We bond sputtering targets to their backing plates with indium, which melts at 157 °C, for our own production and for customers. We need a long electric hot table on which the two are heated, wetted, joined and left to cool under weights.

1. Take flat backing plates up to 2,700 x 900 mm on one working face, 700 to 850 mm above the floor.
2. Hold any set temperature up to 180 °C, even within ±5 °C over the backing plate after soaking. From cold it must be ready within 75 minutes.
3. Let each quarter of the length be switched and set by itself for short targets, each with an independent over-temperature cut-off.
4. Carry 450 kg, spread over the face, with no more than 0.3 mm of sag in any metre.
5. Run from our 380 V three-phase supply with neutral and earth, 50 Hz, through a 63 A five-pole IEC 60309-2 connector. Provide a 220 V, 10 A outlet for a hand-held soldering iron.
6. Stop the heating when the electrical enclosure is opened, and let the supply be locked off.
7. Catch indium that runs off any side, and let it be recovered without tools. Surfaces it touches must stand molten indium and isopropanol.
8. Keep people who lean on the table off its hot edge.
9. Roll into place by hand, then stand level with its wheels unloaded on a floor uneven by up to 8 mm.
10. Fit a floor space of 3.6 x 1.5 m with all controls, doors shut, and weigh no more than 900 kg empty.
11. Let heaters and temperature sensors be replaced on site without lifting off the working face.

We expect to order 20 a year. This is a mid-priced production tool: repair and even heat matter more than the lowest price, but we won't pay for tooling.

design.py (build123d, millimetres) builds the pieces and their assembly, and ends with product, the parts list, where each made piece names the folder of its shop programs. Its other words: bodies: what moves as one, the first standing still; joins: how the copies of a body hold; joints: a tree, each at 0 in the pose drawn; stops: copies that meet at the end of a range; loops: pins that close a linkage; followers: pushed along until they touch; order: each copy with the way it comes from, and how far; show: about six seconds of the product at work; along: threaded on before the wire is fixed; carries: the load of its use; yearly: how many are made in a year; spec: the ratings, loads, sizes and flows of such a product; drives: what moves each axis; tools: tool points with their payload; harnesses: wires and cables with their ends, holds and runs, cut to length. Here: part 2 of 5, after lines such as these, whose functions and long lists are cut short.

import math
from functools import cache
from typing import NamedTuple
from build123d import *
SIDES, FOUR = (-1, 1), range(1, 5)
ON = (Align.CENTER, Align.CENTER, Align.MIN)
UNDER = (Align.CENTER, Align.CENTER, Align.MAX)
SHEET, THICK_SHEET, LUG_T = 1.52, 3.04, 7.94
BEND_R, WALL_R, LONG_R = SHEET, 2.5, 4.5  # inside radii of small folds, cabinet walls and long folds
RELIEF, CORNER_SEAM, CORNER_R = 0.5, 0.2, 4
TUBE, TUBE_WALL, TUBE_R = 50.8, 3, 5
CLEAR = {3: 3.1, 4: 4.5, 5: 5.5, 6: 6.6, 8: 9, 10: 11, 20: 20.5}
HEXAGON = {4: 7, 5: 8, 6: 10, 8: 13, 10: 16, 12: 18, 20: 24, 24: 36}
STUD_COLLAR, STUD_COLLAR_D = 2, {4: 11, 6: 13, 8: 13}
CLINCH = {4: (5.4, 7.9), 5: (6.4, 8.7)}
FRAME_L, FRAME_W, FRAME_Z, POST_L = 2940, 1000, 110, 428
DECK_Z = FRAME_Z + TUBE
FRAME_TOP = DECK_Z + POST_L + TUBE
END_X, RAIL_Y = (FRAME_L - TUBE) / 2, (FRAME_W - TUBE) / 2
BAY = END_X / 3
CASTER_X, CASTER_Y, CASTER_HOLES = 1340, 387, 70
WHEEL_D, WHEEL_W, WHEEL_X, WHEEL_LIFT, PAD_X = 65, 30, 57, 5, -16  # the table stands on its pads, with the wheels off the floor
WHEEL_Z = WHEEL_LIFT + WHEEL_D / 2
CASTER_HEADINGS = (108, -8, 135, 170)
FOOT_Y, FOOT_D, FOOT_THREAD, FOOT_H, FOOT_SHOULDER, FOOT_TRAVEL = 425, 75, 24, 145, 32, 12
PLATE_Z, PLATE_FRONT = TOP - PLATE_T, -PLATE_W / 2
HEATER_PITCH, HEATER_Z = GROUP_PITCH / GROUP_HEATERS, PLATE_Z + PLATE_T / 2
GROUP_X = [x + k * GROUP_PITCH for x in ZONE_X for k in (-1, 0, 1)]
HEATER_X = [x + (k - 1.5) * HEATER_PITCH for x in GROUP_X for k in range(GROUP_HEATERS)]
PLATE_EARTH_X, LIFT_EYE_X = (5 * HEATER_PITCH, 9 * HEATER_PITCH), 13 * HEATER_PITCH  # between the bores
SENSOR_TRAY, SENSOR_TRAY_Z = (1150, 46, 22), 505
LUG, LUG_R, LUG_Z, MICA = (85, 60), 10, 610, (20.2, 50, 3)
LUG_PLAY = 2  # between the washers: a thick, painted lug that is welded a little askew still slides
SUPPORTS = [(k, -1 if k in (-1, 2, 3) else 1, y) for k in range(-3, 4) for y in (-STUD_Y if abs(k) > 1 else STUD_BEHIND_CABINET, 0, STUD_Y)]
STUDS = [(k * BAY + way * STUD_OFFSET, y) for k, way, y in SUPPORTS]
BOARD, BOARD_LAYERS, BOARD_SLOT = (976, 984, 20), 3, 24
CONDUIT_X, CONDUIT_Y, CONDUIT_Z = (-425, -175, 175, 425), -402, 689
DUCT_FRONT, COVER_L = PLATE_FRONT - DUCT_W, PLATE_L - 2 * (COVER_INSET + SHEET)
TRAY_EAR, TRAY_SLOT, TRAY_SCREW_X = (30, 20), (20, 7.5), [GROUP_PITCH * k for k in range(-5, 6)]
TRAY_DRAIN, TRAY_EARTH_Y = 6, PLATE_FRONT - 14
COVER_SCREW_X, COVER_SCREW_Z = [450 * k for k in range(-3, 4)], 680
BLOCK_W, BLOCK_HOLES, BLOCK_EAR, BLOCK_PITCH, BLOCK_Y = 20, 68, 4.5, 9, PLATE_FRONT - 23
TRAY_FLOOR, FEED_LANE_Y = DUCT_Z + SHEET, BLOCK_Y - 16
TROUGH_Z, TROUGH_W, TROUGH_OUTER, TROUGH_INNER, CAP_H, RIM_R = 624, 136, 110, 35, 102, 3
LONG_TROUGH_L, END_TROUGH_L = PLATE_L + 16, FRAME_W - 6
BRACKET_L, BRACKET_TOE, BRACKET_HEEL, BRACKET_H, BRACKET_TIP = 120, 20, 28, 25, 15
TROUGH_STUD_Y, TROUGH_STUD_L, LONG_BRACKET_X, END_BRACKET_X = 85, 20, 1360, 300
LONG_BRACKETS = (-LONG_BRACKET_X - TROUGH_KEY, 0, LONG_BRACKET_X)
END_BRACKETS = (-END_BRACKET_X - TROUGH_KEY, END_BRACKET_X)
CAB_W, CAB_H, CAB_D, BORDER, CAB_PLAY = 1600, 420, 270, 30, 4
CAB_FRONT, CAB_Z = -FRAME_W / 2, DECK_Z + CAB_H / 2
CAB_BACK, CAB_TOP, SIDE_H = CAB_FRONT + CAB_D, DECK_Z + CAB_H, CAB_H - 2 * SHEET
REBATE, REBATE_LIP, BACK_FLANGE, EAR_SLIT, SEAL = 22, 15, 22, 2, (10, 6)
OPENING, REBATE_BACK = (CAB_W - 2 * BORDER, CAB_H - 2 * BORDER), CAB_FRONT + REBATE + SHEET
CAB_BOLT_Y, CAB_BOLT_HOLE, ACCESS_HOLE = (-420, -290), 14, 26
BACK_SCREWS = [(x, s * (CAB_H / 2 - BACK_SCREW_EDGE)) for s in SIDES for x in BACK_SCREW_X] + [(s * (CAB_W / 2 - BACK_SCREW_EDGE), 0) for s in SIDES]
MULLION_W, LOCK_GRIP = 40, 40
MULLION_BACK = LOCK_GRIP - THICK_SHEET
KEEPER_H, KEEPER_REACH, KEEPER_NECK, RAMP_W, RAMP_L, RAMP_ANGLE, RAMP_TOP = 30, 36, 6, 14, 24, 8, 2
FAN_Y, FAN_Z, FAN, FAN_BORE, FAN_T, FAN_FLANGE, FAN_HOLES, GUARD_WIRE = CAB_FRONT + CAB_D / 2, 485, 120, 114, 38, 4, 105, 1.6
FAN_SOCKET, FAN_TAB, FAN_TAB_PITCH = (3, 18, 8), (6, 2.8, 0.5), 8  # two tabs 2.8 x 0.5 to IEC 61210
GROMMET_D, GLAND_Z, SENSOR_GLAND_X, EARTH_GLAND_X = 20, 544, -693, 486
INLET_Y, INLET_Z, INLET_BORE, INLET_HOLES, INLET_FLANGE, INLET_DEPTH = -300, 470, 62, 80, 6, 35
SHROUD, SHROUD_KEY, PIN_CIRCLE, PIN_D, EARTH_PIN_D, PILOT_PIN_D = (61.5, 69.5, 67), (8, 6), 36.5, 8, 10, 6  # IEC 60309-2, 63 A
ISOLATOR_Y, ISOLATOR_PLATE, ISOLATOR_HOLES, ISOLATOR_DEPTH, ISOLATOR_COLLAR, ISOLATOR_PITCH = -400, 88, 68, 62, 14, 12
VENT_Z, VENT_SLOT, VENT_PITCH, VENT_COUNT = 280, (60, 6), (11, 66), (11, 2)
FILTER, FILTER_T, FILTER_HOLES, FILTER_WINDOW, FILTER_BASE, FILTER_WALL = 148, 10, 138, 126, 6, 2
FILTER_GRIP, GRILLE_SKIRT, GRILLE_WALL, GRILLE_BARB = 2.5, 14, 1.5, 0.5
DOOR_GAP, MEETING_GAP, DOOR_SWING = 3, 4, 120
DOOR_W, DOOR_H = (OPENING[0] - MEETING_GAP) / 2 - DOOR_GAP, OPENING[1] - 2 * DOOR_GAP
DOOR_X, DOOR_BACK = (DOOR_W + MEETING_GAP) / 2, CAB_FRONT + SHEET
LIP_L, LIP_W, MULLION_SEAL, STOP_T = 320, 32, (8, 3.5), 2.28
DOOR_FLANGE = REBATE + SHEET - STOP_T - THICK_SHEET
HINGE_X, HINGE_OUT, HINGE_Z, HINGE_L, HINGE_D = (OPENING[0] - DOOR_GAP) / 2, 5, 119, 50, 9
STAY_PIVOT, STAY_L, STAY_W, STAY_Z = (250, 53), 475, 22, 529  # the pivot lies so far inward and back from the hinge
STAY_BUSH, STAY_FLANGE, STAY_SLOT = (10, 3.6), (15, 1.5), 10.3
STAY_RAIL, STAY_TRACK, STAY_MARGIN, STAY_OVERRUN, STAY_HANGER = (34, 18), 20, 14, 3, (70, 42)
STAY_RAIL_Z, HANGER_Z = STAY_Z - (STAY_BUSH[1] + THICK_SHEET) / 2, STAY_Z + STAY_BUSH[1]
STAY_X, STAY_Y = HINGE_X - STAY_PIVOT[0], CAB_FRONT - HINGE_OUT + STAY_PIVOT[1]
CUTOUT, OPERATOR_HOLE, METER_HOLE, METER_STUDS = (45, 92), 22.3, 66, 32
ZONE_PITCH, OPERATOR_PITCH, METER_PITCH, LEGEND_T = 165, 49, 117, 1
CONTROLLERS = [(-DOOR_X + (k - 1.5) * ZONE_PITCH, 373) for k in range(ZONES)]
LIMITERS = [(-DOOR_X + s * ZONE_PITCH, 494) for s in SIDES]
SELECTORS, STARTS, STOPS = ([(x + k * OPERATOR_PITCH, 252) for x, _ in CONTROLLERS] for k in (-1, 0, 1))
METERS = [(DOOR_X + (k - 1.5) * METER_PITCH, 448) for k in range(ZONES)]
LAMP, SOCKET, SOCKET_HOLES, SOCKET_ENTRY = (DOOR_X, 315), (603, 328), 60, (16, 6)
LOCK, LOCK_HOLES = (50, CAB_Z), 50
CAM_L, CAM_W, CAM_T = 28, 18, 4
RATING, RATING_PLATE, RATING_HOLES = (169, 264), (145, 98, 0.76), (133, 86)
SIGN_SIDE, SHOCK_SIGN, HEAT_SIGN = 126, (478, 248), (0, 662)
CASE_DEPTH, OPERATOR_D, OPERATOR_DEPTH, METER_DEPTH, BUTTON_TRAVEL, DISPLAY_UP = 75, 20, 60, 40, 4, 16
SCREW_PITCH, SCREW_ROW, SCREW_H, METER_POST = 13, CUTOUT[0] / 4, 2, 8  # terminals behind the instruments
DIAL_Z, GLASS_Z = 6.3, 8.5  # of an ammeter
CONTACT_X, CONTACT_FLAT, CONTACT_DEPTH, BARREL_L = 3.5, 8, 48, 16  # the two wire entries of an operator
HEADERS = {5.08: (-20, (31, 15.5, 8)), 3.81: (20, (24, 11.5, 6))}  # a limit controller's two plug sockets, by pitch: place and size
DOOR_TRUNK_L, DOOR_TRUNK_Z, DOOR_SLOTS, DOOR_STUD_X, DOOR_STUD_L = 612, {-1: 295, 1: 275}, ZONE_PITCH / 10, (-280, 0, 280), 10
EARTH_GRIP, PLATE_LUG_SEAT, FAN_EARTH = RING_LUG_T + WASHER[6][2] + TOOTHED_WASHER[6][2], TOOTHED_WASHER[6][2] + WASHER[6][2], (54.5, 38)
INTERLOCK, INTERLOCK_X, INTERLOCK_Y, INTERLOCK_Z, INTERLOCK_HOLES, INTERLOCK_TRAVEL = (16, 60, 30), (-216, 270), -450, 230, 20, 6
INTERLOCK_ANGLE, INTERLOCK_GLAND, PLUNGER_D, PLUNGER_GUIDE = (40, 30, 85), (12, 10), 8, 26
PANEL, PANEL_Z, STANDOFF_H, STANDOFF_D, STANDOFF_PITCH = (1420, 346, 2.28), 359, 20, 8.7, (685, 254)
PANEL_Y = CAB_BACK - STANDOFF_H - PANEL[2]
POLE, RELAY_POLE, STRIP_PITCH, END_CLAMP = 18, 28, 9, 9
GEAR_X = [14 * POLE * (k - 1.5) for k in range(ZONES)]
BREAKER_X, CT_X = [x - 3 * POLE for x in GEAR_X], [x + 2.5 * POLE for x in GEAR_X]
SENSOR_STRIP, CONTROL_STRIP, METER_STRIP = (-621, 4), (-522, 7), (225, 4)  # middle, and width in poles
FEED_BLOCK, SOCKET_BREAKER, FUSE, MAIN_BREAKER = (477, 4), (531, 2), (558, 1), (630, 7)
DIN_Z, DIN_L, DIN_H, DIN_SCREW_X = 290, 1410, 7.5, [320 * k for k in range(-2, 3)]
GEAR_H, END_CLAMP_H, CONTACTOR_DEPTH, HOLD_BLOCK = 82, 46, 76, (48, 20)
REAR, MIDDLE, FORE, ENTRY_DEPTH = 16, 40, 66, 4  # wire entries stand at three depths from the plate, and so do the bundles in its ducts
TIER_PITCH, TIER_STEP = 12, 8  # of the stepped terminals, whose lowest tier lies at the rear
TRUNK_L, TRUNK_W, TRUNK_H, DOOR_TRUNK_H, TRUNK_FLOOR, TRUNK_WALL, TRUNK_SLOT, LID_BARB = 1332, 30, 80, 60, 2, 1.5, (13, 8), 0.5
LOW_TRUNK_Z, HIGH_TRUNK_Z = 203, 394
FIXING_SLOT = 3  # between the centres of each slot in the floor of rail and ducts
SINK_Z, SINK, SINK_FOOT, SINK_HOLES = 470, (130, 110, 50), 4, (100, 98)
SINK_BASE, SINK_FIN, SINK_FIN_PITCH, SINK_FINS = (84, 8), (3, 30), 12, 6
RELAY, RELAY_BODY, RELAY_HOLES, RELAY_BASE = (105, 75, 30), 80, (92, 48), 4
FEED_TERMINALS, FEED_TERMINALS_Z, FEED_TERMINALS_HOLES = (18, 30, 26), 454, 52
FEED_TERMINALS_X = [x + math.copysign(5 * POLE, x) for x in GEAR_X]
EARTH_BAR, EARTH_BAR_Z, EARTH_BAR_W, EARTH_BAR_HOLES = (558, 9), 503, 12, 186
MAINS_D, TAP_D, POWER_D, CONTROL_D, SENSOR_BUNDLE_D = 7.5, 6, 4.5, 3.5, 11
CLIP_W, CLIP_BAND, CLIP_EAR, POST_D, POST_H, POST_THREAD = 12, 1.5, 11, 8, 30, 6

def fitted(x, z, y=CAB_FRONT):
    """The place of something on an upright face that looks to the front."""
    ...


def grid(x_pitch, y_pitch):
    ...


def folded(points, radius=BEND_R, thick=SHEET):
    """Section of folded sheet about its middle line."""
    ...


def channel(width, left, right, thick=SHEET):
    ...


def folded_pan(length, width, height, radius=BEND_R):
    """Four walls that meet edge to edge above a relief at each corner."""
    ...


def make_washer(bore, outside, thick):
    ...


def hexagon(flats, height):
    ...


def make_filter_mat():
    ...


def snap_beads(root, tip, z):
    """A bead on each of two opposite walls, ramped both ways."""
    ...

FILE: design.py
def make_filter_housing():
    """Screwed over the air slots from outside."""
    width = FILTER + 2 * FILTER_WALL
    with BuildPart() as housing:
        add(slab(width, width, FILTER_BASE + FILTER_T, CORNER_R + FILTER_WALL))
        add(snap_beads(width / 2, width / 2 + GRILLE_BARB, FILTER_BASE))
        with Locations((0, 0, FILTER_BASE)):
            add(make_filter_mat(), mode=Mode.SUBTRACT)
        add(slab(FILTER_WINDOW, FILTER_WINDOW, FILTER_BASE, CORNER_R), mode=Mode.SUBTRACT)
        with Locations((0, 0, FILTER_BASE)), Locations(*grid(FILTER_HOLES, FILTER_HOLES)):
            CounterBoreHole(CLEAR[4] / 2, 4.3, FILTER_BASE - FILTER_GRIP)
    return housing.part


def make_filter_grille():
    """Keeps the mat in its housing, and pulls off by hand."""
    inside, rim = FILTER + 2 * (FILTER_WALL + GRILLE_BARB), FILTER_BASE + FILTER_T
    outside, corner = inside + 2 * GRILLE_WALL, CORNER_R + FILTER_WALL
    with BuildPart() as grille:
        with Locations((0, 0, rim - GRILLE_SKIRT)):
            add(slab(outside, outside, GRILLE_SKIRT + FILTER_WALL, corner + GRILLE_WALL))
            add(slab(inside, inside, GRILLE_SKIRT, corner), mode=Mode.SUBTRACT)
        add(snap_beads(inside / 2, inside / 2 - GRILLE_BARB, FILTER_BASE - 1))
        with BuildSketch(Plane.XY.offset(rim)):
            with GridLocations(*VENT_PITCH, *VENT_COUNT):
                SlotOverall(*VENT_SLOT, rotation=90)
        extrude(amount=FILTER_WALL, mode=Mode.SUBTRACT)
    return grille.part


def interlock_section():
    _, foot, height = INTERLOCK_ANGLE
    return [(SHEET / 2, height), (SHEET / 2, SHEET / 2), (foot, SHEET / 2)]


def make_interlock_bracket():
    with BuildPart() as bracket:
        extrude(Plane.YZ * folded(interlock_section()), INTERLOCK_ANGLE[0] / 2, both=True)
        with Locations(fitted(0, INTERLOCK_Z - DECK_Z - SHEET, 0)), GridLocations(0, INTERLOCK_HOLES, 1, 2):
            Hole(CLINCH[4][0] / 2)
    return bracket.part


def make_interlock_switch():
    with BuildPart() as switch:
        Box(*INTERLOCK)
        fillet(switch.edges().filter_by(Axis.X), 3)
        with Locations(fitted(0, 0, INTERLOCK[1] / 2) * FLIP):
            add(hexagon(*INTERLOCK_GLAND))
        with Locations(fitted(0, 0, -INTERLOCK[1] / 2)):
            Hole(PLUNGER_D / 2 + 0.05, PLUNGER_GUIDE + 2)
        with Locations(Plane.YZ), GridLocations(0, INTERLOCK_HOLES, 1, 2):
            Hole(CLEAR[4] / 2)
    return switch.part


def make_interlock_plunger():
    with BuildPart() as plunger:
        Cylinder(PLUNGER_D / 2, INTERLOCK_Y - INTERLOCK[1] / 2 + PLUNGER_GUIDE - DOOR_BACK, align=UNDER)
        fillet(plunger.edges().sort_by(Axis.Z)[-1], 1)
    return plunger.part


def make_cabinet_back():
    with BuildPart() as back:
        with BuildSketch():
            RectangleRounded(CAB_W, CAB_H, CORNER_R)
            with Locations(*BACK_SCREWS):
                Circle(CLEAR[5] / 2, mode=Mode.SUBTRACT)
            with Locations((0, PANEL_Z - CAB_Z)), GridLocations(*STANDOFF_PITCH, 3, 2):
                Circle(STANDOFF_D / 2, mode=Mode.SUBTRACT)
            with Locations(*[(x, GLAND_Z - CAB_Z) for x in (SENSOR_GLAND_X, EARTH_GLAND_X)]):
                Circle(CLEAR[20] / 2, mode=Mode.SUBTRACT)
        extrude(amount=SHEET)
    return back.part


def make_mullion():
    leg = MULLION_BACK - REBATE - SHEET
    with BuildPart() as mullion:
        extrude(folded(channel(MULLION_W, leg, leg)), SIDE_H / 2, both=True)
    return mullion.part


def keeper_section():
    half, slope = THICK_SHEET / 2, math.radians(RAMP_ANGLE)
    return [(-RAMP_L * math.cos(slope), half + RAMP_L * math.sin(slope)), (0, half), (KEEPER_NECK + KEEPER_H, half)]


def make_lock_keeper():
    """Bridges the mullion's back. The lock's cam climbs its ramp, and draws the door onto the seal."""
    with BuildPart() as keeper:
        extrude(Plane.YZ * folded(keeper_section(), THICK_SHEET, THICK_SHEET), RAMP_W / 2, both=True)
        with Locations((RAMP_W / 2, KEEPER_NECK)):
            Box(MULLION_W / 2 + KEEPER_REACH, KEEPER_H, THICK_SHEET, align=(Align.MAX, Align.MIN, Align.MIN))
        fillet(keeper.edges().filter_by(Axis.Z).group_by(Axis.Y)[-1].sort_by(Axis.X)[-1], CORNER_R)
    return keeper.part


def make_door_seal():
    width, height = (size - 2 * WALL_R for size in OPENING)
    with BuildPart() as seal:
        with BuildSketch():
            Rectangle(width, height)
            Rectangle(width - 2 * SEAL[0], height - 2 * SEAL[0], mode=Mode.SUBTRACT)
        extrude(amount=SEAL[1])
    return seal.part


def slab(length, width, thick, radius=1):
    with BuildPart() as flat:
        with BuildSketch():
            RectangleRounded(length, width, radius)
        extrude(amount=thick)
    return flat.part


def make_mullion_seal():
    return slab(MULLION_SEAL[0], LIP_L, MULLION_SEAL[1])


def make_door_stop():
    """The left door's lip shuts on it, with the seal beside it squeezed by a third."""
    return slab(LIP_W / 2, LIP_L, STOP_T, 2)


def lip_section():
    half, heel = THICK_SHEET / 2, (THICK_SHEET - LIP_W) / 2
    return [(heel, DOOR_FLANGE + THICK_SHEET - SHEET), (heel, half), (LIP_W / 2, half)]


def make_door_lip():
    """Closes the left door's meeting edge into a box; the right door shuts on its toe."""
    with BuildPart() as lip:
        extrude(folded(lip_section(), THICK_SHEET, THICK_SHEET), LIP_L / 2, both=True)
        fillet(lip.edges().filter_by(Axis.Y).group_by(Axis.X)[-1], CORNER_R)
    return lip.part


def on_door(side, places):
    return [(x - side * DOOR_X, z - CAB_Z) for x, z in places]


def make_left_door():
    with BuildPart() as door:
        add(folded_pan(DOOR_W, DOOR_H, DOOR_FLANGE), rotation=(180, 0, 0))
        with BuildSketch():
            with Locations(*on_door(-1, CONTROLLERS)):
                Rectangle(*CUTOUT)
            with Locations(*on_door(-1, LIMITERS)):
                Rectangle(*CUTOUT, rotation=90)
            with Locations(*on_door(-1, SELECTORS + STARTS + STOPS)):
                Circle(OPERATOR_HOLE / 2)
        extrude(amount=-SHEET, mode=Mode.SUBTRACT)
    return door.part


def make_right_door():
    with BuildPart() as door:
        add(folded_pan(DOOR_W, DOOR_H, DOOR_FLANGE), rotation=(180, 0, 0))
        with BuildSketch():
            with Locations(*on_door(1, METERS)):
                Circle(METER_HOLE / 2)
                with Locations(*[(s * METER_STUDS, s * METER_STUDS) for s in SIDES]):
                    Circle(CLEAR[4] / 2)
            with Locations(*on_door(1, [LAMP])):
                Circle(OPERATOR_HOLE / 2)
            with Locations(*on_door(1, [LOCK])), GridLocations(0, LOCK_HOLES, 1, 2):
                Circle(OPERATOR_HOLE / 2)
            with Locations(*on_door(1, [SOCKET])):
                Circle(SOCKET_ENTRY[0] / 2)
                with GridLocations(SOCKET_HOLES, 0, 2, 1):
                    Circle(CLEAR[4] / 2)
            with Locations(*on_door(1, [RATING])), GridLocations(*RATING_HOLES, 2, 2):
                Circle(CLEAR[3] / 2)
        extrude(amount=-SHEET, mode=Mode.SUBTRACT)
    return door.part


def make_hinge_frame_leaf():
    with BuildPart() as leaf:
        Cylinder(HINGE_D / 2, HINGE_L)
        with Locations((-DOOR_GAP / 2, 0)):
            Box(1.2, 19, HINGE_L, align=(Align.MIN, Align.MIN, Align.CENTER))
        Cylinder(HINGE_D / 2 + 0.3, HINGE_L / 2, mode=Mode.SUBTRACT)
        Hole(2)
    return leaf.part


def make_hinge_door_leaf():
    with BuildPart() as leaf:
        with BuildSketch():
            Circle(HINGE_D / 2)
            with Locations((DOOR_GAP / 2, 0)):
                Rectangle(1.2, 19, align=(Align.MAX, Align.MIN))
            Circle(2.05, mode=Mode.SUBTRACT)
        extrude(amount=HINGE_L / 4 - 0.1, both=True)
    return leaf.part


def make_hinge_pin():
    with BuildPart() as pin:
        Cylinder(2, HINGE_L, align=ON)
        chamfer(pin.edges().filter_by(GeomType.CIRCLE), 0.4)
    return pin.part


def stay_reach(swing):
    """How far from the hinge the bush stands in its slot, with the door open by so many degrees."""
    pivot = Vector(*STAY_PIVOT).rotate(Axis.Z, swing)
    return pivot.X + math.sqrt(STAY_L**2 - (pivot.Y - HINGE_OUT - SHEET - STAY_TRACK) ** 2)


def rail_section():
    half, (width, height) = THICK_SHEET / 2, STAY_RAIL
    return [(half, height), (half, half), (width, half)]


STAY_TRAVEL = stay_reach(0) - stay_reach(DOOR_SWING) + STAY_OVERRUN


def make_stay_rail():
    with BuildPart() as rail:
        extrude(Plane.YZ * folded(rail_section(), THICK_SHEET, THICK_SHEET), STAY_TRAVEL / 2 + STAY_MARGIN, both=True)
        fillet(rail.edges().filter_by(Axis.Z).group_by(Axis.Y)[-1], CORNER_R)
        with BuildSketch():
            with Locations((0, STAY_TRACK)):
                SlotCenterToCenter(STAY_TRAVEL, STAY_SLOT)
        extrude(amount=THICK_SHEET, mode=Mode.SUBTRACT)
    return rail.part


def make_stay_arm():
    with BuildPart() as arm:
        with BuildSketch():
            SlotCenterPoint((STAY_L / 2, 0), (0, 0), STAY_W)
            Circle(STAY_SLOT / 2, mode=Mode.SUBTRACT)
            with Locations((STAY_L, 0)):
                Circle(CLINCH[5][0] / 2, mode=Mode.SUBTRACT)
        extrude(amount=THICK_SHEET)
    return arm.part


def hanger_section():
    height = CAB_TOP - SHEET - HANGER_Z
    return channel(STAY_HANGER[0], height, height, THICK_SHEET)


def make_stay_hanger():
    """Hangs from the roof, and bears on the door rebate at x = 0."""
    with BuildPart() as hanger:
        extrude(Plane.YZ * folded(hanger_section(), THICK_SHEET, THICK_SHEET), STAY_HANGER[1], dir=(1, 0, 0))
        with Locations((STAY_Y - REBATE_BACK, 0)):
            Hole(CLINCH[5][0] / 2)
    return hanger.part


def make_stay_bush():
    """The screw clamps the bush, and leaves arm or rail free on its flange."""
    with BuildPart() as bush:
        Cylinder(STAY_BUSH[0] / 2, STAY_BUSH[1], align=ON)
        Cylinder(STAY_FLANGE[0] / 2, STAY_FLANGE[1], align=UNDER)
        Hole(CLEAR[5] / 2)
    return bush.part


def make_rating_plate():
    with BuildPart() as plate:
        add(slab(*RATING_PLATE, 2))
        with GridLocations(*RATING_HOLES, 2, 2):
            Hole(CLEAR[3] / 2)
    return plate.part


def make_warning_sign():
    with BuildPart() as sign:
        with BuildSketch() as outline:
            RegularPolygon(SIGN_SIDE / math.sqrt(3), 3, rotation=90)
            fillet(outline.vertices(), 4)
        extrude(amount=0.5)
    return sign.part


def make_grommet():
    with BuildPart() as grommet:
        Cylinder(GROMMET_D / 2 + 2, SHEET + 3)
        Cylinder(GROMMET_D / 2 + 3, SHEET, mode=Mode.SUBTRACT)
        Cylinder(GROMMET_D / 2, SHEET)
        Hole(8)
    return grommet.part


def make_gland(d):
    """M20; its cap squeezes a rubber ring round the cable."""
    with BuildPart() as gland:
        Cylinder(10, 8, align=UNDER)
        Cylinder(10, 23, align=ON)
        fillet(gland.edges().sort_by(Axis.Z)[-1], 3)
        add(hexagon(HEXAGON[20], 4))
        with Locations((0, 0, 8)):
            add(hexagon(HEXAGON[20], 10))
        Hole(d / 2)
    return gland.part


def make_clip(bore):
    """A lined band round a bundle that runs along x; its doubled tail is screwed down at the origin."""
    outside = bore / 2 + CLIP_BAND
    with BuildPart() as clip:
        with BuildSketch(Plane.YZ):
            Rectangle(CLIP_EAR + outside - 1, CLIP_BAND, align=(Align.MIN, Align.MIN))
            with Locations((CLIP_EAR + outside, outside)):
                Circle(outside)
                Circle(bore / 2, mode=Mode.SUBTRACT)
        extrude(amount=CLIP_W / 2, both=True)
        Cylinder(CLIP_W / 2, CLIP_BAND, align=ON)
        Hole(CLEAR[4] / 2)
    return clip.part


def make_clip_post():
    with BuildPart() as post:
        Cylinder(POST_D / 2, POST_H, align=ON)
        Cylinder(STUD_COLLAR_D[POST_D] / 2, STUD_COLLAR, align=ON)
        with Locations((0, 0, POST_H)):
            Hole(2, POST_THREAD)
    return post.part


def make_clip_pillar():
    with BuildPart() as pillar:
        add(hexagon(POST_D, POST_H))
        Cylinder(2, POST_THREAD, align=UNDER)
        with Locations((0, 0, POST_H)):
            Hole(2, POST_THREAD)
    return pillar.part


def entries(height, places, d, faces=SIDES):
    """The room of the wire entries at (x, depth) in the lower and the upper face of a case."""
    with BuildPart() as holes:
        with Locations(*[Location((x, s * height / 2, depth), (90 * s, 0, 0)) for x, depth in places for s in faces]):
            Cylinder(d / 2, ENTRY_DEPTH, align=ON)
    return holes.part


def row(count, pitch, depth, middle=0):
    return [(middle + (k - (count - 1) / 2) * pitch, depth) for k in range(count)]


# ---------------------------------------------------------------- door fittings: z = 0 is the door's face


def make_controller():
    with BuildPart() as case:
        add(slab(48, 96, 8, 2))
        Box(CUTOUT[0] - 0.4, CUTOUT[1] - 0.4, CASE_DEPTH, align=UNDER)
        with Locations((0, DISPLAY_UP, 8)):
            Box(44, 60, 2, align=UNDER, mode=Mode.SUBTRACT)
        with Locations((-15, -25, 8), (-4, -25, 8), (14, -25, 8), (14, -38, 8)):
            Cylinder(4, 1, align=ON)
        with Locations((0, 0, -CASE_DEPTH)), GridLocations(2 * SCREW_ROW, SCREW_PITCH, 2, 6):
            Cylinder(3.5, SCREW_H, align=UNDER)
    return case.part


def make_controller_display():
    with BuildPart() as display:
        Box(44, 60, 2, align=ON)
        with Locations((0, 17, 2), (0, -4, 2)):
            Box(37, 15, 0.8, align=UNDER, mode=Mode.SUBTRACT)
    return display.part


def make_limit_controller():
    with BuildPart() as case:
        add(slab(96, 50, 8, 3))
        Box(CUTOUT[1] - 0.4, CUTOUT[0] - 0.4, CASE_DEPTH, align=UNDER)
        with Locations((2, 0, 8)):
            Box(52, 36, 0.8, align=UNDER, mode=Mode.SUBTRACT)
        with Locations((39, 14, 8), (39, 0, 8), (39, -14, 8), (-34, -14, 8)):
            Cylinder(4, 1, align=ON)
        for x, size in HEADERS.values():
            with Locations((x, 0, -CASE_DEPTH)):
                Box(*size, align=ON, mode=Mode.SUBTRACT)
    return case.part


def make_panel_clip():
    with BuildPart() as clip:
        with BuildSketch():
            RectangleRounded(CUTOUT[0] + 8, CUTOUT[1] + 8, 2)
            Rectangle(CUTOUT[0] - 0.4, CUTOUT[1] - 0.4, mode=Mode.SUBTRACT)
        extrude(amount=-10)
    return clip.part


def make_ammeter():
    """The movement's cover stands in the lower right corner of the window, and the needle points left from it."""
    with BuildPart() as meter:
        add(slab(80, 80, 10, 3))
        Cylinder(METER_HOLE / 2 - 0.5, METER_DEPTH, align=UNDER)
        extrude(Plane.XY.offset(DIAL_Z) * dial_outline(), 10 - DIAL_Z, mode=Mode.SUBTRACT)
        with Locations((0, 0, GLASS_Z)):
            add(make_ammeter_glass(), mode=Mode.SUBTRACT)
        with Locations((-8, -26, DIAL_Z + 1.5)):
            Box(40, 1, 0.4)
        with Locations(*[(s * METER_STUDS, s * METER_STUDS) for s in SIDES]):
            Cylinder(2, 12, align=UNDER)
        with Locations((0, 0, -METER_DEPTH)), GridLocations(METER_STUDS, 0, 2, 1):
            Cylinder(4, METER_POST, align=UNDER)
    return meter.part


def dial_outline():
    with BuildSketch() as outline:
        Rectangle(66, 66)
        with Locations((26, -26)):
            Circle(24, mode=Mode.SUBTRACT)
    return outline.sketch


def make_ammeter_dial():
    with BuildPart() as dial:
        extrude(dial_outline(), 1)
        with Locations((26, -26, 1)), PolarLocations(50, 11, 90, 90, endpoint=True):
            Box(6, 0.8, 0.6, mode=Mode.SUBTRACT)
    return dial.part


def make_ammeter_glass():
    with BuildPart() as glass:
        with BuildSketch():
            offset(dial_outline(), 1, kind=Kind.INTERSECTION)
        extrude(amount=1)
    return glass.part


def operator_barrel():
    """M22 barrel and contact housing: the wires enter by its flat, and two screws at the back clamp them."""
    with BuildPart() as barrel:
        Cylinder(OPERATOR_D / 2, OPERATOR_DEPTH, align=UNDER)
        split(bisect_by=Plane.XZ.offset(-CONTACT_FLAT))
        Cylinder(11, BARREL_L, align=UNDER)
        with Locations((0, 0, -OPERATOR_DEPTH)), GridLocations(2 * CONTACT_X, 0, 2, 1):
            Cylinder(2.5, SCREW_H, align=ON, mode=Mode.SUBTRACT)
        add(entries(2 * CONTACT_FLAT, row(2, 2 * CONTACT_X, -CONTACT_DEPTH), CONTROL_D, [1]), mode=Mode.SUBTRACT)
    return barrel.part


def make_operator_body():
    with BuildPart() as body:
        Cylinder(14, 6, align=ON)
        chamfer(body.edges().sort_by(Axis.Z)[-1], 1)
        add(operator_barrel())
        with Locations((0, 0, 6)):
            Hole(8.05, 14)
    return body.part


def make_selector_knob():
    with BuildPart() as knob:
        Cylinder(8, 14)
        with Locations((0, 0, 6)):
            Cylinder(11.5, 5, align=ON)
        with BuildSketch(Plane.XY.offset(11)):
            with Locations((3, -3)):
                SlotOverall(34, 7, rotation=135)
        extrude(amount=14)
        fillet(knob.edges().group_by(Axis.Z)[-1], 1.5)
    return knob.part


def make_button(d, height):
    with BuildPart() as button:
        with Locations((0, 0, 6 + BUTTON_TRAVEL)):
            Cylinder(d / 2, height, align=ON)
            fillet(button.edges().sort_by(Axis.Z)[-1], 3)
            Cylinder(8, 14, align=UNDER)
    return button.part


def make_stop_button():
    """A mushroom with a ring sunk round its middle."""
    with BuildPart() as button:
        add(make_button(32, 8))
        with BuildSketch(button.faces().sort_by(Axis.Z)[-1]):
            Circle(9.5)
            Circle(4, mode=Mode.SUBTRACT)
        extrude(amount=-1.5, mode=Mode.SUBTRACT)
    return button.part


def make_power_lamp():
    with BuildPart() as lamp:
        Cylinder(14.5, 16, align=ON)
        fillet(lamp.edges().sort_by(Axis.Z)[-1], 5)
        add(operator_barrel(), rotation=(0, 0, 180))
    return lamp.part


def make_legend_plate():
    with BuildPart() as plate:
        with Locations((0, 10)):
            add(slab(28, 50, LEGEND_T, 2))
        Hole(OPERATOR_HOLE / 2)
    return plate.part


def make_ring_nut():
    with BuildPart() as nut:
        with BuildSketch():
            RegularPolygon(15, 8)
            Circle(11, mode=Mode.SUBTRACT)
        extrude(amount=-6)
    return nut.part


def make_socket():
    """86 box with a knock-out on top, a two-pin and an earthed three-pin outlet."""
    with BuildPart() as socket:
        add(slab(86, 86, 35, 5))
        fillet(socket.edges().group_by(Axis.Z)[-1], 3)
        Cylinder(SOCKET_ENTRY[0] / 2 - 0.25, SOCKET_ENTRY[1], align=UNDER)
        Cylinder(SOCKET_ENTRY[0] / 2 - 3, SOCKET_ENTRY[1], align=UNDER, mode=Mode.SUBTRACT)
        with BuildSketch(Plane.XY.offset(35)):
            with Locations((-6.35, 17), (6.35, 17), (0, -4)):
                Rectangle(2, 7)
            for s in SIDES:
                with Locations((s * 7, -18)):
                    Rectangle(2, 7, rotation=s * 30)
        extrude(amount=-18, mode=Mode.SUBTRACT)
        with Locations((0, 43, 10)):
            Box(22, 2, 14, mode=Mode.SUBTRACT)
        with GridLocations(SOCKET_HOLES, 0, 2, 1):
            Cylinder(2, 11, align=ON, mode=Mode.SUBTRACT)
    return socket.part


def make_lock_body():
    with BuildPart() as body:
        with BuildSketch():
            RectangleRounded(28, 86, 12)
        extrude(amount=5)
        chamfer(body.edges().group_by(Axis.Z)[-1], 1.5)
        with Locations((0, -LOCK_HOLES / 2)):
            Cylinder(11, 20, align=UNDER)
            Cylinder(7.5, 8, align=ON)
            with Locations((0, 0, 8)):
                Box(2, 8, 8, mode=Mode.SUBTRACT)
        with Locations((0, LOCK_HOLES / 2)):
            Cylinder(11, 20, align=UNDER)
            Cylinder(10, LOCK_GRIP - 0.2, align=UNDER)
            Hole(6.05)
    return body.part


def make_lock_handle():
    with BuildPart() as handle:
        with BuildSketch(Plane.XY.offset(5)):
            SlotCenterPoint((0, -14), (0, 3), 16)
        extrude(amount=5)
        fillet(handle.edges().group_by(Axis.Z)[-1], 2)
        with Locations((0, 0, 5)):
            Cylinder(6, LOCK_GRIP + 5, align=UNDER)
            Box(8, 8, LOCK_GRIP + 4.8 + CAM_T, align=UNDER)
        with Locations((0, 0, -LOCK_GRIP - CAM_T)):
            Cylinder(2.5, 13, align=ON, mode=Mode.SUBTRACT)
    return handle.part


def make_lock_cam():
    with BuildPart() as cam:
        with BuildSketch():
            SlotCenterPoint(((CAM_W / 2 - CAM_L) / 2, 0), (0, 0), CAM_W)
        extrude(amount=-CAM_T)
        fillet(cam.edges().group_by(Axis.Z)[-1], 1.5)
        Box(8.05, 8.05, 3 * CAM_T, mode=Mode.SUBTRACT)
    return cam.part


# ---------------------------------------------------------------- fan, inlet and switchgear: z = 0 is the face they stand on


def make_fan_frame():
    with BuildPart() as frame:
        with Locations((0, 0, 0), (0, 0, FAN_T - FAN_FLANGE)):
            add(slab(FAN, FAN, FAN_FLANGE, 6))
        Cylinder(FAN / 2 - 0.5, FAN_T, align=ON)
        with Locations((FAN / 2, 0, FAN_T / 2)):
            Box(*FAN_SOCKET, align=(Align.MAX, Align.CENTER, Align.CENTER))
            with GridLocations(0, FAN_TAB_PITCH, 1, 2):
                Box(*FAN_TAB, align=(Align.MIN, Align.CENTER, Align.CENTER))
        Hole(FAN_BORE / 2)
        with Locations(*grid(FAN_HOLES, FAN_HOLES)):
            Hole(2)
        with Locations((*FAN_EARTH, FAN_T)):
            Hole(2, FAN_FLANGE)
        for angle in (45, 135):
            Box(116, 5, 3, rotation=(0, 0, angle), align=ON)
        Cylinder(26, 6, align=ON)
        Cylinder(8, 28, align=ON)
    return frame.part


def make_fan_rotor():
    with BuildPart() as rotor:
        with Locations((0, 0, 21)):
            Cylinder(26, 29)
            with PolarLocations(37, 5):
                Box(32, 36, 1.5, rotation=(40, 0, 0))
        Cylinder(8.05, 28, align=ON, mode=Mode.SUBTRACT)
    return rotor.part


def make_fan_guard():
    reach = FAN_HOLES / math.sqrt(2)
    with BuildPart() as guard:
        with BuildSketch():
            for angle in (45, 135):
                Rectangle(2 * reach, 3, rotation=angle)
            Circle(12)
            with Locations(*grid(FAN_HOLES, FAN_HOLES)):
                Circle(4.5)
                Circle(CLEAR[4] / 2, mode=Mode.SUBTRACT)
        extrude(amount=GUARD_WIRE)
        with Locations((0, 0, GUARD_WIRE + 0.4)):
            for radius in range(18, 59, 8):
                Torus(radius, GUARD_WIRE / 2)
    return guard.part

def make_supply_inlet():
    """IEC 60309-2, 63 A, three phases, neutral and earth at 6 h: the thicker earth pin stands by the key."""
    (_, shroud, depth), floor = SHROUD, INLET_FLANGE + 7
    with BuildPart() as inlet:
        add(slab(100, 100, INLET_FLANGE, 8))
        Cylinder(shroud / 2 + SHROUD_KEY[1], floor, align=ON)
        Cylinder(INLET_BORE / 2 - 1, INLET_DEPTH, align=UNDER)
        with Locations((0, 0, -INLET_DEPTH)), PolarLocations(PIN_CIRCLE / 2, 5):
            Cylinder(MAINS_D / 2, ENTRY_DEPTH, align=ON, mode=Mode.SUBTRACT)
        with Locations((0, 0, floor)):
            add(make_washer(*SHROUD))
            Cylinder(PILOT_PIN_D / 2, 29, align=ON)
            with PolarLocations(PIN_CIRCLE / 2, 5):
                Cylinder(PIN_D / 2, depth - 1, align=ON)
            with Locations((PIN_CIRCLE / 2, 0)):
                Cylinder(EARTH_PIN_D / 2, depth - 1, align=ON)
        with BuildSketch(Plane.XY.offset(floor)):
            with Locations((shroud / 2 + SHROUD_KEY[1] - SHROUD_KEY[0] / 2, 0)):
                Circle(SHROUD_KEY[0] / 2)
        extrude(amount=depth - 8)
        with Locations(*grid(INLET_HOLES, INLET_HOLES)):
            Hole(CLEAR[5] / 2)
    return inlet.part


def make_isolator_switch():
    """Line and load terminals stand in two rows on its back."""
    with BuildPart() as switch:
        add(slab(ISOLATOR_PLATE, ISOLATOR_PLATE, INLET_FLANGE, 6))
        Cylinder(33, ISOLATOR_COLLAR, align=ON)
        Cylinder(INLET_BORE / 2 - 1, ISOLATOR_DEPTH, align=UNDER)
        with Locations((0, 0, -ISOLATOR_DEPTH)), GridLocations(ISOLATOR_PITCH, 2 * ISOLATOR_PITCH, 4, 2):
            Cylinder(MAINS_D / 2, ENTRY_DEPTH, align=ON, mode=Mode.SUBTRACT)
        with Locations((0, 0, ISOLATOR_COLLAR)):
            Hole(6.05, 2 * ISOLATOR_COLLAR + 1)
        with Locations(*grid(ISOLATOR_HOLES, ISOLATOR_HOLES)):
            Hole(CLEAR[5] / 2)
    return switch.part


def make_isolator_handle():
    """Lies level when off, and then takes a padlock."""
    with BuildPart() as handle:
        with Locations((0, 0, ISOLATOR_COLLAR)):
            Cylinder(28, 4, align=ON)
            add(slab(14, 54, 26, 6))
        fillet(handle.edges().group_by(Axis.Z)[-1], 2)
        Cylinder(6, 2 * ISOLATOR_COLLAR)
        with Locations(Plane.YZ.shift_origin((0, 14, ISOLATOR_COLLAR + 13))):
            Hole(4)
    return handle.part


PANEL_SCREWS = [  # x, z and the thickness under the head
    *[(x, DIN_Z, 1) for x in DIN_SCREW_X],
    *[(x, z, TRUNK_FLOOR) for z in (LOW_TRUNK_Z, HIGH_TRUNK_Z) for x in DIN_SCREW_X],
    *[(x + dx, SINK_Z + dz, SINK_FOOT) for x in GEAR_X for dx, dz in grid(*SINK_HOLES)],
    *[(x, FEED_TERMINALS_Z + s * FEED_TERMINALS_HOLES / 2, 4) for x in FEED_TERMINALS_X for s in SIDES],
    *[(EARTH_BAR[0] + s * EARTH_BAR_HOLES / 2, EARTH_BAR_Z, 4) for s in SIDES],
]


def panel_taps():
    pillars = [(foot.position.X, foot.position.Z) for foot in clip_feet("Clip pillar")]
    return [(x, z - PANEL_Z) for x, z, *_ in PANEL_SCREWS + pillars]


def make_mounting_plate():
    with BuildPart() as plate:
        with BuildSketch():
            RectangleRounded(*PANEL[:2], CORNER_R)
            with GridLocations(*STANDOFF_PITCH, 3, 2):
                Circle(CLEAR[6] / 2, mode=Mode.SUBTRACT)
            with Locations(*panel_taps()):
                Circle(2, mode=Mode.SUBTRACT)
        extrude(amount=PANEL[2])
    return plate.part


def make_din_rail():
    """IEC 60715, 35 x 7.5."""
    with BuildPart() as rail:
        with BuildSketch(Plane.YZ):
            Polygon((0, 0), (13.5, 0), (13.5, DIN_H - 1), (17.5, DIN_H - 1), (17.5, DIN_H), (12.5, DIN_H), (12.5, 1), (0, 1), align=None)
            mirror(about=Plane.YZ)
        extrude(amount=DIN_L / 2, both=True)
        with BuildSketch():
            with Locations(*[(x, 0) for x in DIN_SCREW_X]):
                SlotCenterToCenter(FIXING_SLOT, CLEAR[4])
        extrude(amount=DIN_H, mode=Mode.SUBTRACT)
    return rail.part


def make_trunking(length, height, pitch, holes, hole_d, gaps=()):
    """A bead on each finger holds the lid."""
    outer, inner = TRUNK_W / 2, TRUNK_W / 2 - TRUNK_WALL
    with BuildPart() as trunking:
        with BuildSketch(Plane.YZ):
            Polygon((0, 0), (outer, 0), (outer, height - 3), (outer + LID_BARB, height - 3), (outer, height), (inner, height),
                    (inner, TRUNK_FLOOR), (0, TRUNK_FLOOR), align=None)
            mirror(about=Plane.YZ)
        extrude(amount=length / 2, both=True)
        with Locations((0, 0, TRUNK_SLOT[1])):
            with GridLocations(pitch, 0, 2 * int(length / pitch / 2 - 0.5) + 1, 1):
                Box(TRUNK_SLOT[0], 2 * TRUNK_W, height, align=ON, mode=Mode.SUBTRACT)
            for x, fingers in gaps:
                with Locations((x, 0)):
                    Box(fingers * pitch, 2 * TRUNK_W, height, align=ON, mode=Mode.SUBTRACT)
        with BuildSketch():
            with Locations(*[(x, 0) for x in holes]):
                SlotCenterToCenter(FIXING_SLOT, hole_d)
        extrude(amount=TRUNK_FLOOR, mode=Mode.SUBTRACT)
    return trunking.part


def make_trunking_lid(length):
    outer, hook = TRUNK_W / 2, TRUNK_W / 2 + LID_BARB + 0.05
    with BuildPart() as lid:
        with BuildSketch(Plane.YZ):
            Polygon((0, 0), (hook, 0), (hook, -3.05), (outer, -3.05), (hook, -4.4), (hook + 1, -4.4), (hook + 1, TRUNK_WALL), (0, TRUNK_WALL), align=None)
            mirror(about=Plane.YZ)
        extrude(amount=length / 2, both=True)
    return lid.part


def rail_case(width, height, depth):
    """Snaps over the 35 mm rail."""
    with BuildPart() as case:
        with BuildSketch(Plane.YZ):
            Polygon((0, DIN_H), (17.5, DIN_H), (17.5, DIN_H - 1), (16.9, DIN_H - 1), (17.8, 3), (height / 2, 3), (height / 2, depth), (0, depth), align=None)
            mirror(about=Plane.YZ)
        extrude(amount=width / 2, both=True)
    return case.part


def rail_device(width, height, depth, poles, pitch):
    """With a row of terminal screws above and below."""
    with BuildPart() as case:
        add(rail_case(width, height, depth))
        with Locations((0, 0, depth)), GridLocations(pitch, height - 16, poles, 2):
            Hole(min(pitch / 3, 3.5), 5)
    return case.part


def make_breaker(poles):
    width = poles * POLE - 0.2
    with BuildPart() as breaker:
        add(rail_device(width, GEAR_H, 56, poles, POLE))
        add(entries(GEAR_H, row(poles, POLE, MIDDLE), MAINS_D), mode=Mode.SUBTRACT)
        with Locations((0, 0, 56)):
            Box(width, 45, 20, align=ON)
        with Locations((0, 0, 73)), GridLocations(POLE, 0, poles, 1):
            Cylinder(8, 9, rotation=(0, 90, 0))
        with Locations((0, 7, 81)):
            Box(width - 6, 5, 10, rotation=(-40, 0, 0))
    return breaker.part


def make_main_breaker():
    """Four poles, and beside them the residual-current trip with its test button."""
    trip = (MAIN_BREAKER[1] - 4) * POLE
    with BuildPart() as breaker:
        with Locations((-trip / 2, 0)):
            add(make_breaker(4))
        with Locations((2 * POLE - 0.1, 0, DIN_H)):
            Box(trip, GEAR_H, 56 - DIN_H, align=ON)
            Box(trip, 45, 76 - DIN_H, align=ON)
            Cylinder(5, 79 - DIN_H, align=ON)
    return breaker.part


def tier(k):
    """Height of a stepped terminal's tier, and the depth of its entries."""
    return GEAR_H - 2 * k * TIER_STEP, REAR + k * TIER_PITCH


def stepped_terminals(poles, tiers, ways, d):
    width = poles * POLE - 0.2
    with BuildPart() as block:
        add(rail_case(width, GEAR_H, REAR))
        for height, depth in map(tier, range(tiers)):
            with Locations((0, 0, depth)):
                Box(width, height, TIER_PITCH)
            with Locations((0, 0, depth + TIER_PITCH / 2)), GridLocations(STRIP_PITCH, height - TIER_STEP, ways, 2):
                Hole(2.5, 2)
            add(entries(height, row(ways, STRIP_PITCH, depth), d), mode=Mode.SUBTRACT)
    return block.part


def make_terminal_strip(poles):
    """The lowest tier is earthed on the rail, and takes earth wires and screens."""
    return stepped_terminals(poles, 3, 2 * poles, POWER_D)


def make_distribution_block():
    """A bar of seven ways in each tier: from the rear N, L3, L2, L1."""
    return stepped_terminals(FEED_BLOCK[1], 4, 7, MAINS_D)


def make_contactor():
    """The coil's terminals lie at the rear of its top, and the holding contact's on the block in front."""
    width, (height, depth) = 3 * POLE - 0.2, HOLD_BLOCK
    with BuildPart() as contactor:
        add(rail_device(width, GEAR_H, CONTACTOR_DEPTH, 3, POLE))
        with Locations((0, 0, CONTACTOR_DEPTH)):
            Box(width, height, depth, align=ON)
        with Locations((0, 0, CONTACTOR_DEPTH + depth)):
            Box(22, 10, 6, mode=Mode.SUBTRACT)
            with Locations(*row(2, STRIP_PITCH, 17, POLE / 2)):
                Hole(3.5, 5)
        add(entries(GEAR_H, row(3, POLE, FORE), TAP_D), mode=Mode.SUBTRACT)
        add(entries(GEAR_H, row(2, STRIP_PITCH, REAR), CONTROL_D, [1]), mode=Mode.SUBTRACT)
        add(entries(height, row(2, STRIP_PITCH, CONTACTOR_DEPTH + depth / 2, POLE / 2), CONTROL_D, [1]), mode=Mode.SUBTRACT)
    return contactor.part


def make_current_transformer():
    """The phase enters and leaves its primary winding below; the secondary's terminals are above."""
    with BuildPart() as transformer:
        add(rail_device(2 * POLE - 0.2, GEAR_H, 56, 2, POLE))
        with Locations((0, 0, 56)):
            Box(2 * POLE - 0.2, 45, 20, align=ON)
        add(entries(GEAR_H, row(2, POLE, MIDDLE), TAP_D, [-1]), mode=Mode.SUBTRACT)
        add(entries(GEAR_H, row(2, POLE, REAR), POWER_D, [1]), mode=Mode.SUBTRACT)
    return transformer.part


def make_feed_terminals():
    """Neutral and earth of one zone pass from the panel's wires to the heat-proof ones."""
    _, height, depth = FEED_TERMINALS
    with BuildPart() as block:
        Box(*FEED_TERMINALS, align=ON)
        add(slab(12, FEED_TERMINALS_HOLES + 12, 4, 3))
        with GridLocations(0, FEED_TERMINALS_HOLES, 1, 2):
            Hole(CLEAR[4] / 2)
        with Locations((0, 0, depth)), GridLocations(STRIP_PITCH, height / 2, 2, 2):
            Hole(3, 4)
        add(entries(height, row(2, STRIP_PITCH, REAR), POWER_D), mode=Mode.SUBTRACT)
    return block.part


def make_heat_sink():
    """The fins lie along the air stream."""
    length, width, height = SINK
    foot = (width - SINK_BASE[0]) / 2 + SINK_FOOT
    with BuildPart() as sink:
        with BuildSketch(Plane.YZ):
            with Locations((0, height)):
                Rectangle(*SINK_BASE, align=(Align.CENTER, Align.MAX))
                with GridLocations(SINK_FIN_PITCH, 0, SINK_FINS, 1):
                    Rectangle(*SINK_FIN, align=(Align.CENTER, Align.MAX))
                with GridLocations(SINK_BASE[0] - SINK_FOOT, 0, 2, 1):
                    Rectangle(SINK_FOOT, height, align=(Align.CENTER, Align.MAX))
            with Locations((0, SINK_FOOT / 2)), GridLocations(width - foot, 0, 2, 1):
                Rectangle(foot, SINK_FOOT)
        extrude(amount=length / 2, both=True)
        with Locations(*grid(*SINK_HOLES)):
            Hole(CLEAR[4] / 2)
        with Locations(*grid(*RELAY_HOLES)):
            Hole(2)
    return sink.part


def make_solid_state_relay():
    with BuildPart() as relay:
        add(slab(*RELAY[:2], RELAY_BASE, 3))
        Box(RELAY_BODY, *RELAY[1:], align=ON)
        with Locations(*grid(*RELAY_HOLES)):
            Hole(CLEAR[4] / 2)
        with Locations((0, 0, RELAY[2])), GridLocations(RELAY_POLE, 58, 3, 2):
            Hole(5, 5)
        with Locations((6 - RELAY_BODY / 2, 0, RELAY[2])), GridLocations(0, STRIP_PITCH, 1, 3):
            Hole(3.5, 5)
        add(entries(RELAY[1], row(3, RELAY_POLE, FORE - SINK[2]), TAP_D), mode=Mode.SUBTRACT)
        add(entries(RELAY_BODY, row(3, STRIP_PITCH, FORE - SINK[2]), CONTROL_D, [1]), rotation=(0, 0, 90), mode=Mode.SUBTRACT)
    return relay.part


def make_earth_bar():
    """Stands on two feet; each way is a cross hole with a clamping screw in front."""
    length, foot = EARTH_BAR[1] * POLE + 2, 6
    with BuildPart() as bar:
        Box(EARTH_BAR_HOLES + 12, EARTH_BAR_W, 4, align=ON)
        Box(length, EARTH_BAR_W, REAR + EARTH_BAR_W / 2, align=ON)
        Box(length - 2 * foot, EARTH_BAR_W, REAR - EARTH_BAR_W / 2, align=ON, mode=Mode.SUBTRACT)
        with GridLocations(EARTH_BAR_HOLES, 0, 2, 1):
            Hole(CLEAR[4] / 2)
        with Locations((0, 0, REAR)), GridLocations(POLE, 0, EARTH_BAR[1], 1):
            Cylinder(MAINS_D / 2, EARTH_BAR_W, rotation=(90, 0, 0), mode=Mode.SUBTRACT)
            with Locations((0, 0, EARTH_BAR_W / 2)):
                Cylinder(3.5, 3, align=ON)
    return bar.part


# ---------------------------------------------------------------- places

FLIP, ACROSS, UPRIGHT = Rot(180, 0, 0), Rot(0, 0, 90), Rot(90, 0, 90)
CORNERS = [(sx, sy) for sx in SIDES for sy in SIDES]


def lifted(places, z):
    return [place * Pos(0, 0, z) for place in places]


def spread(places, offsets):
    return [place * Pos(*offset) for place in places for offset in offsets]


def flipped(places):
    return [place * FLIP for place in places]


def on_face(points, out=0, y=CAB_FRONT):
    return [fitted(x, z, y - out) for x, z in points]


def on_rail(*xs):
    return on_face([(x, DIN_Z) for x in xs], y=PANEL_Y)


LOW_CROSS, HIGH_CROSS = (-2, 2), (-2, -1, 0, 1, 2)  # in bays from the middle
POSTS = [
    *[(sx * END_X, sy * RAIL_Y) for sx, sy in CORNERS],
    *[(s * ((CAB_W + TUBE) / 2 + CAB_PLAY), -RAIL_Y) for s in SIDES],
    *[(s * BAY, RAIL_Y) for s in SIDES],
    *[(k * BAY, 0) for k in (-2, 0, 2)],
]
LOCATORS = {(-3, 0): "Guide lug", (0, 0): "Fixed lug", (3, 0): "Guide lug"}
LUGS = {name: [(k, way, y) for k, way, y in SUPPORTS if LOCATORS.get((k, y), "Slide lug") == name] for name in ("Slide lug", "Guide lug", "Fixed lug")}
lugs = {name: [Location((k * BAY + way * TUBE / 2, y, LUG_Z), 90 - 90 * way) for k, way, y in some] for name, some in LUGS.items()}
casters = [Pos(sx * CASTER_X, sy * CASTER_Y, 0) for sx, sy in CORNERS]
swivels = [place * Rot(0, 0, heading) for place, heading in zip(casters, CASTER_HEADINGS)]
wheels = [place * fitted(WHEEL_X, WHEEL_Z, 0) for place in swivels]
pads = spread(swivels, [(PAD_X, 0)])
caster_studs = spread(casters, grid(CASTER_HOLES, CASTER_HOLES))
feet = [Pos(0, s * FOOT_Y, 0) for s in SIDES]
boards = [Pos(0, 0, FRAME_TOP + SHEET + (k + 0.5) * BOARD[2]) for k in range(BOARD_LAYERS)]
conduits = [Pos(x, CONDUIT_Y, CONDUIT_Z) for x in CONDUIT_X]
studs = [Pos(x, y, 0) for x, y in STUDS]
keepers = lifted(studs, LUG_Z - LUG_PLAY)
sensor_trays = [Pos(s * (SENSOR_TRAY[0] / 2 + 1), -(TUBE + SENSOR_TRAY[1]) / 2, SENSOR_TRAY_Z) for s in SIDES]
heaters, plate_earths, tray_screws = (on_face([(x, HEATER_Z) for x in xs], y=PLATE_FRONT) for xs in (HEATER_X, PLATE_EARTH_X, TRAY_SCREW_X))
tray_earths = [Location((-x, TRAY_EARTH_Y, TRAY_FLOOR), 90) for x in PLATE_EARTH_X]
hot_lugs = lifted(plate_earths, PLATE_LUG_SEAT) + lifted(tray_earths, STUD_COLLAR)
cover_screws = on_face([(x, COVER_SCREW_Z) for x in COVER_SCREW_X], y=DUCT_FRONT)
blocks = [Pos(x, BLOCK_Y, TRAY_FLOOR) for x in GROUP_X]
block_screws = spread(blocks, [(s * BLOCK_HOLES / 2, 0) for s in SIDES])

# Front, back, left and right edge of the frame, each with its trough's length and its brackets
EDGES = [
    (Location((0, -FRAME_W / 2, TROUGH_Z), 0), LONG_TROUGH_L, LONG_BRACKETS),
    (Location((0, FRAME_W / 2, TROUGH_Z), 180), LONG_TROUGH_L, LONG_BRACKETS),
    (Location((-FRAME_L / 2, 0, TROUGH_Z), -90), END_TROUGH_L, END_BRACKETS),
    (Location((FRAME_L / 2, 0, TROUGH_Z), 90), END_TROUGH_L, END_BRACKETS),
]
troughs = [edge * Pos(0, -TROUGH_W / 2) for edge, _, _ in EDGES]
trough_caps = [edge * Pos(s * (length + SHEET) / 2, -TROUGH_W / 2) for edge, length, _ in EDGES for s in SIDES]
trough_studs = [edge * Pos(x, -TROUGH_STUD_Y) for edge, _, xs in EDGES for x in xs]
brackets = [edge * Location((x, -BRACKET_L / 2, 0), -90) * FLIP for edge, _, xs in EDGES for x in xs]

cabinet_bolts = [Pos(s * BAY, y, 0) for s in SIDES for y in CAB_BOLT_Y]
jamb_plates = [fitted(s * (CAB_W / 2 - SHEET), CAB_Z, REBATE_BACK + THICK_SHEET) * Rot(0, 0, 90 + 90 * s) for s in SIDES]
back_screws = on_face([(x, CAB_Z + z) for x, z in BACK_SCREWS], y=CAB_BACK)
standoffs = on_face([(k * STANDOFF_PITCH[0], PANEL_Z + s * STANDOFF_PITCH[1] / 2) for k in (-1, 0, 1) for s in SIDES], y=CAB_BACK)
grommets = [Pos(x, CONDUIT_Y, CAB_TOP - SHEET / 2) for x in CONDUIT_X]
glands = flipped(on_face([(x, GLAND_Z) for x in (SENSOR_GLAND_X, EARTH_GLAND_X)], y=CAB_BACK))
hinges = [Location((s * HINGE_X, CAB_FRONT - HINGE_OUT, CAB_Z + k * HINGE_Z), (0, 90 + 90 * s, 0)) for s in SIDES for k in SIDES]
stay_pivots = [Pos(s * STAY_X, STAY_Y, STAY_Z) for s in SIDES]
stay_ends = [Pos(s * (HINGE_X - stay_reach(0)), DOOR_BACK + STAY_TRACK, STAY_Z) for s in SIDES]
stay_arms = [Plane(pivot.position, end.position - pivot.position, (0, 0, 1)).location for pivot, end in zip(stay_pivots, stay_ends)]
stay_rails = [Pos(s * (HINGE_X - stay_reach(DOOR_SWING) - STAY_TRAVEL / 2), DOOR_BACK, STAY_RAIL_Z) for s in SIDES]
stay_bushes = stay_pivots + lifted(stay_ends, -STAY_BUSH[1])
fan = [Location((SHEET - CAB_W / 2, FAN_Y, FAN_Z), (0, 90, 0))]
guards = flipped(lifted(fan, -SHEET)) + lifted(fan, FAN_T)
fan_earth = [place * ACROSS for place in spread(fan, [(*FAN_EARTH, FAN_T)])]
inlet, isolator = ([Location((CAB_W / 2, y, INLET_Z), (0, 90, 0))] for y in (INLET_Y, ISOLATOR_Y))
inlet_screws = spread(inlet, grid(INLET_HOLES, INLET_HOLES))
isolator_screws = spread(isolator, grid(ISOLATOR_HOLES, ISOLATOR_HOLES))
OPERATORS = SELECTORS + STARTS + STOPS + [LAMP]
LOCK_BARRELS = [(LOCK[0], LOCK[1] + s * LOCK_HOLES / 2) for s in SIDES]
lock_pivot = on_face(LOCK_BARRELS[1:])
sinks = on_face([(x, SINK_Z) for x in GEAR_X], y=PANEL_Y)
air_inlet = [Location((CAB_W / 2, FAN_Y, VENT_Z), (0, 90, 0))]
filter_screws = spread(air_inlet, grid(FILTER_HOLES, FILTER_HOLES))
interlocks = [Pos(x, INTERLOCK_Y, INTERLOCK_Z) for x in INTERLOCK_X]
plungers = on_face([(x, INTERLOCK_Z) for x in INTERLOCK_X], y=DOOR_BACK)
interlock_screws = spread([place * Rot(0, 90, 0) for place in interlocks], [(s * INTERLOCK_HOLES / 2, 0, INTERLOCK[0] / 2) for s in SIDES])
trunks = on_face([(0, LOW_TRUNK_Z), (0, HIGH_TRUNK_Z)], y=PANEL_Y)
door_trunks = flipped(on_face([(s * DOOR_X, DOOR_TRUNK_Z[s]) for s in SIDES], -SHEET))
door_studs = spread(door_trunks, [(x, 0) for x in DOOR_STUD_X])
RAIL_GROUPS = [(SENSOR_STRIP, (CT_X[0], 2)), ((BREAKER_X[1], 3), (CT_X[1], 2)), ((BREAKER_X[2], 3), METER_STRIP), ((BREAKER_X[3], 3), MAIN_BREAKER)]
end_clamps = on_rail(*[x + s * (poles * POLE + END_CLAMP) / 2 for ends in RAIL_GROUPS for s, (x, poles) in zip(SIDES, ends)])
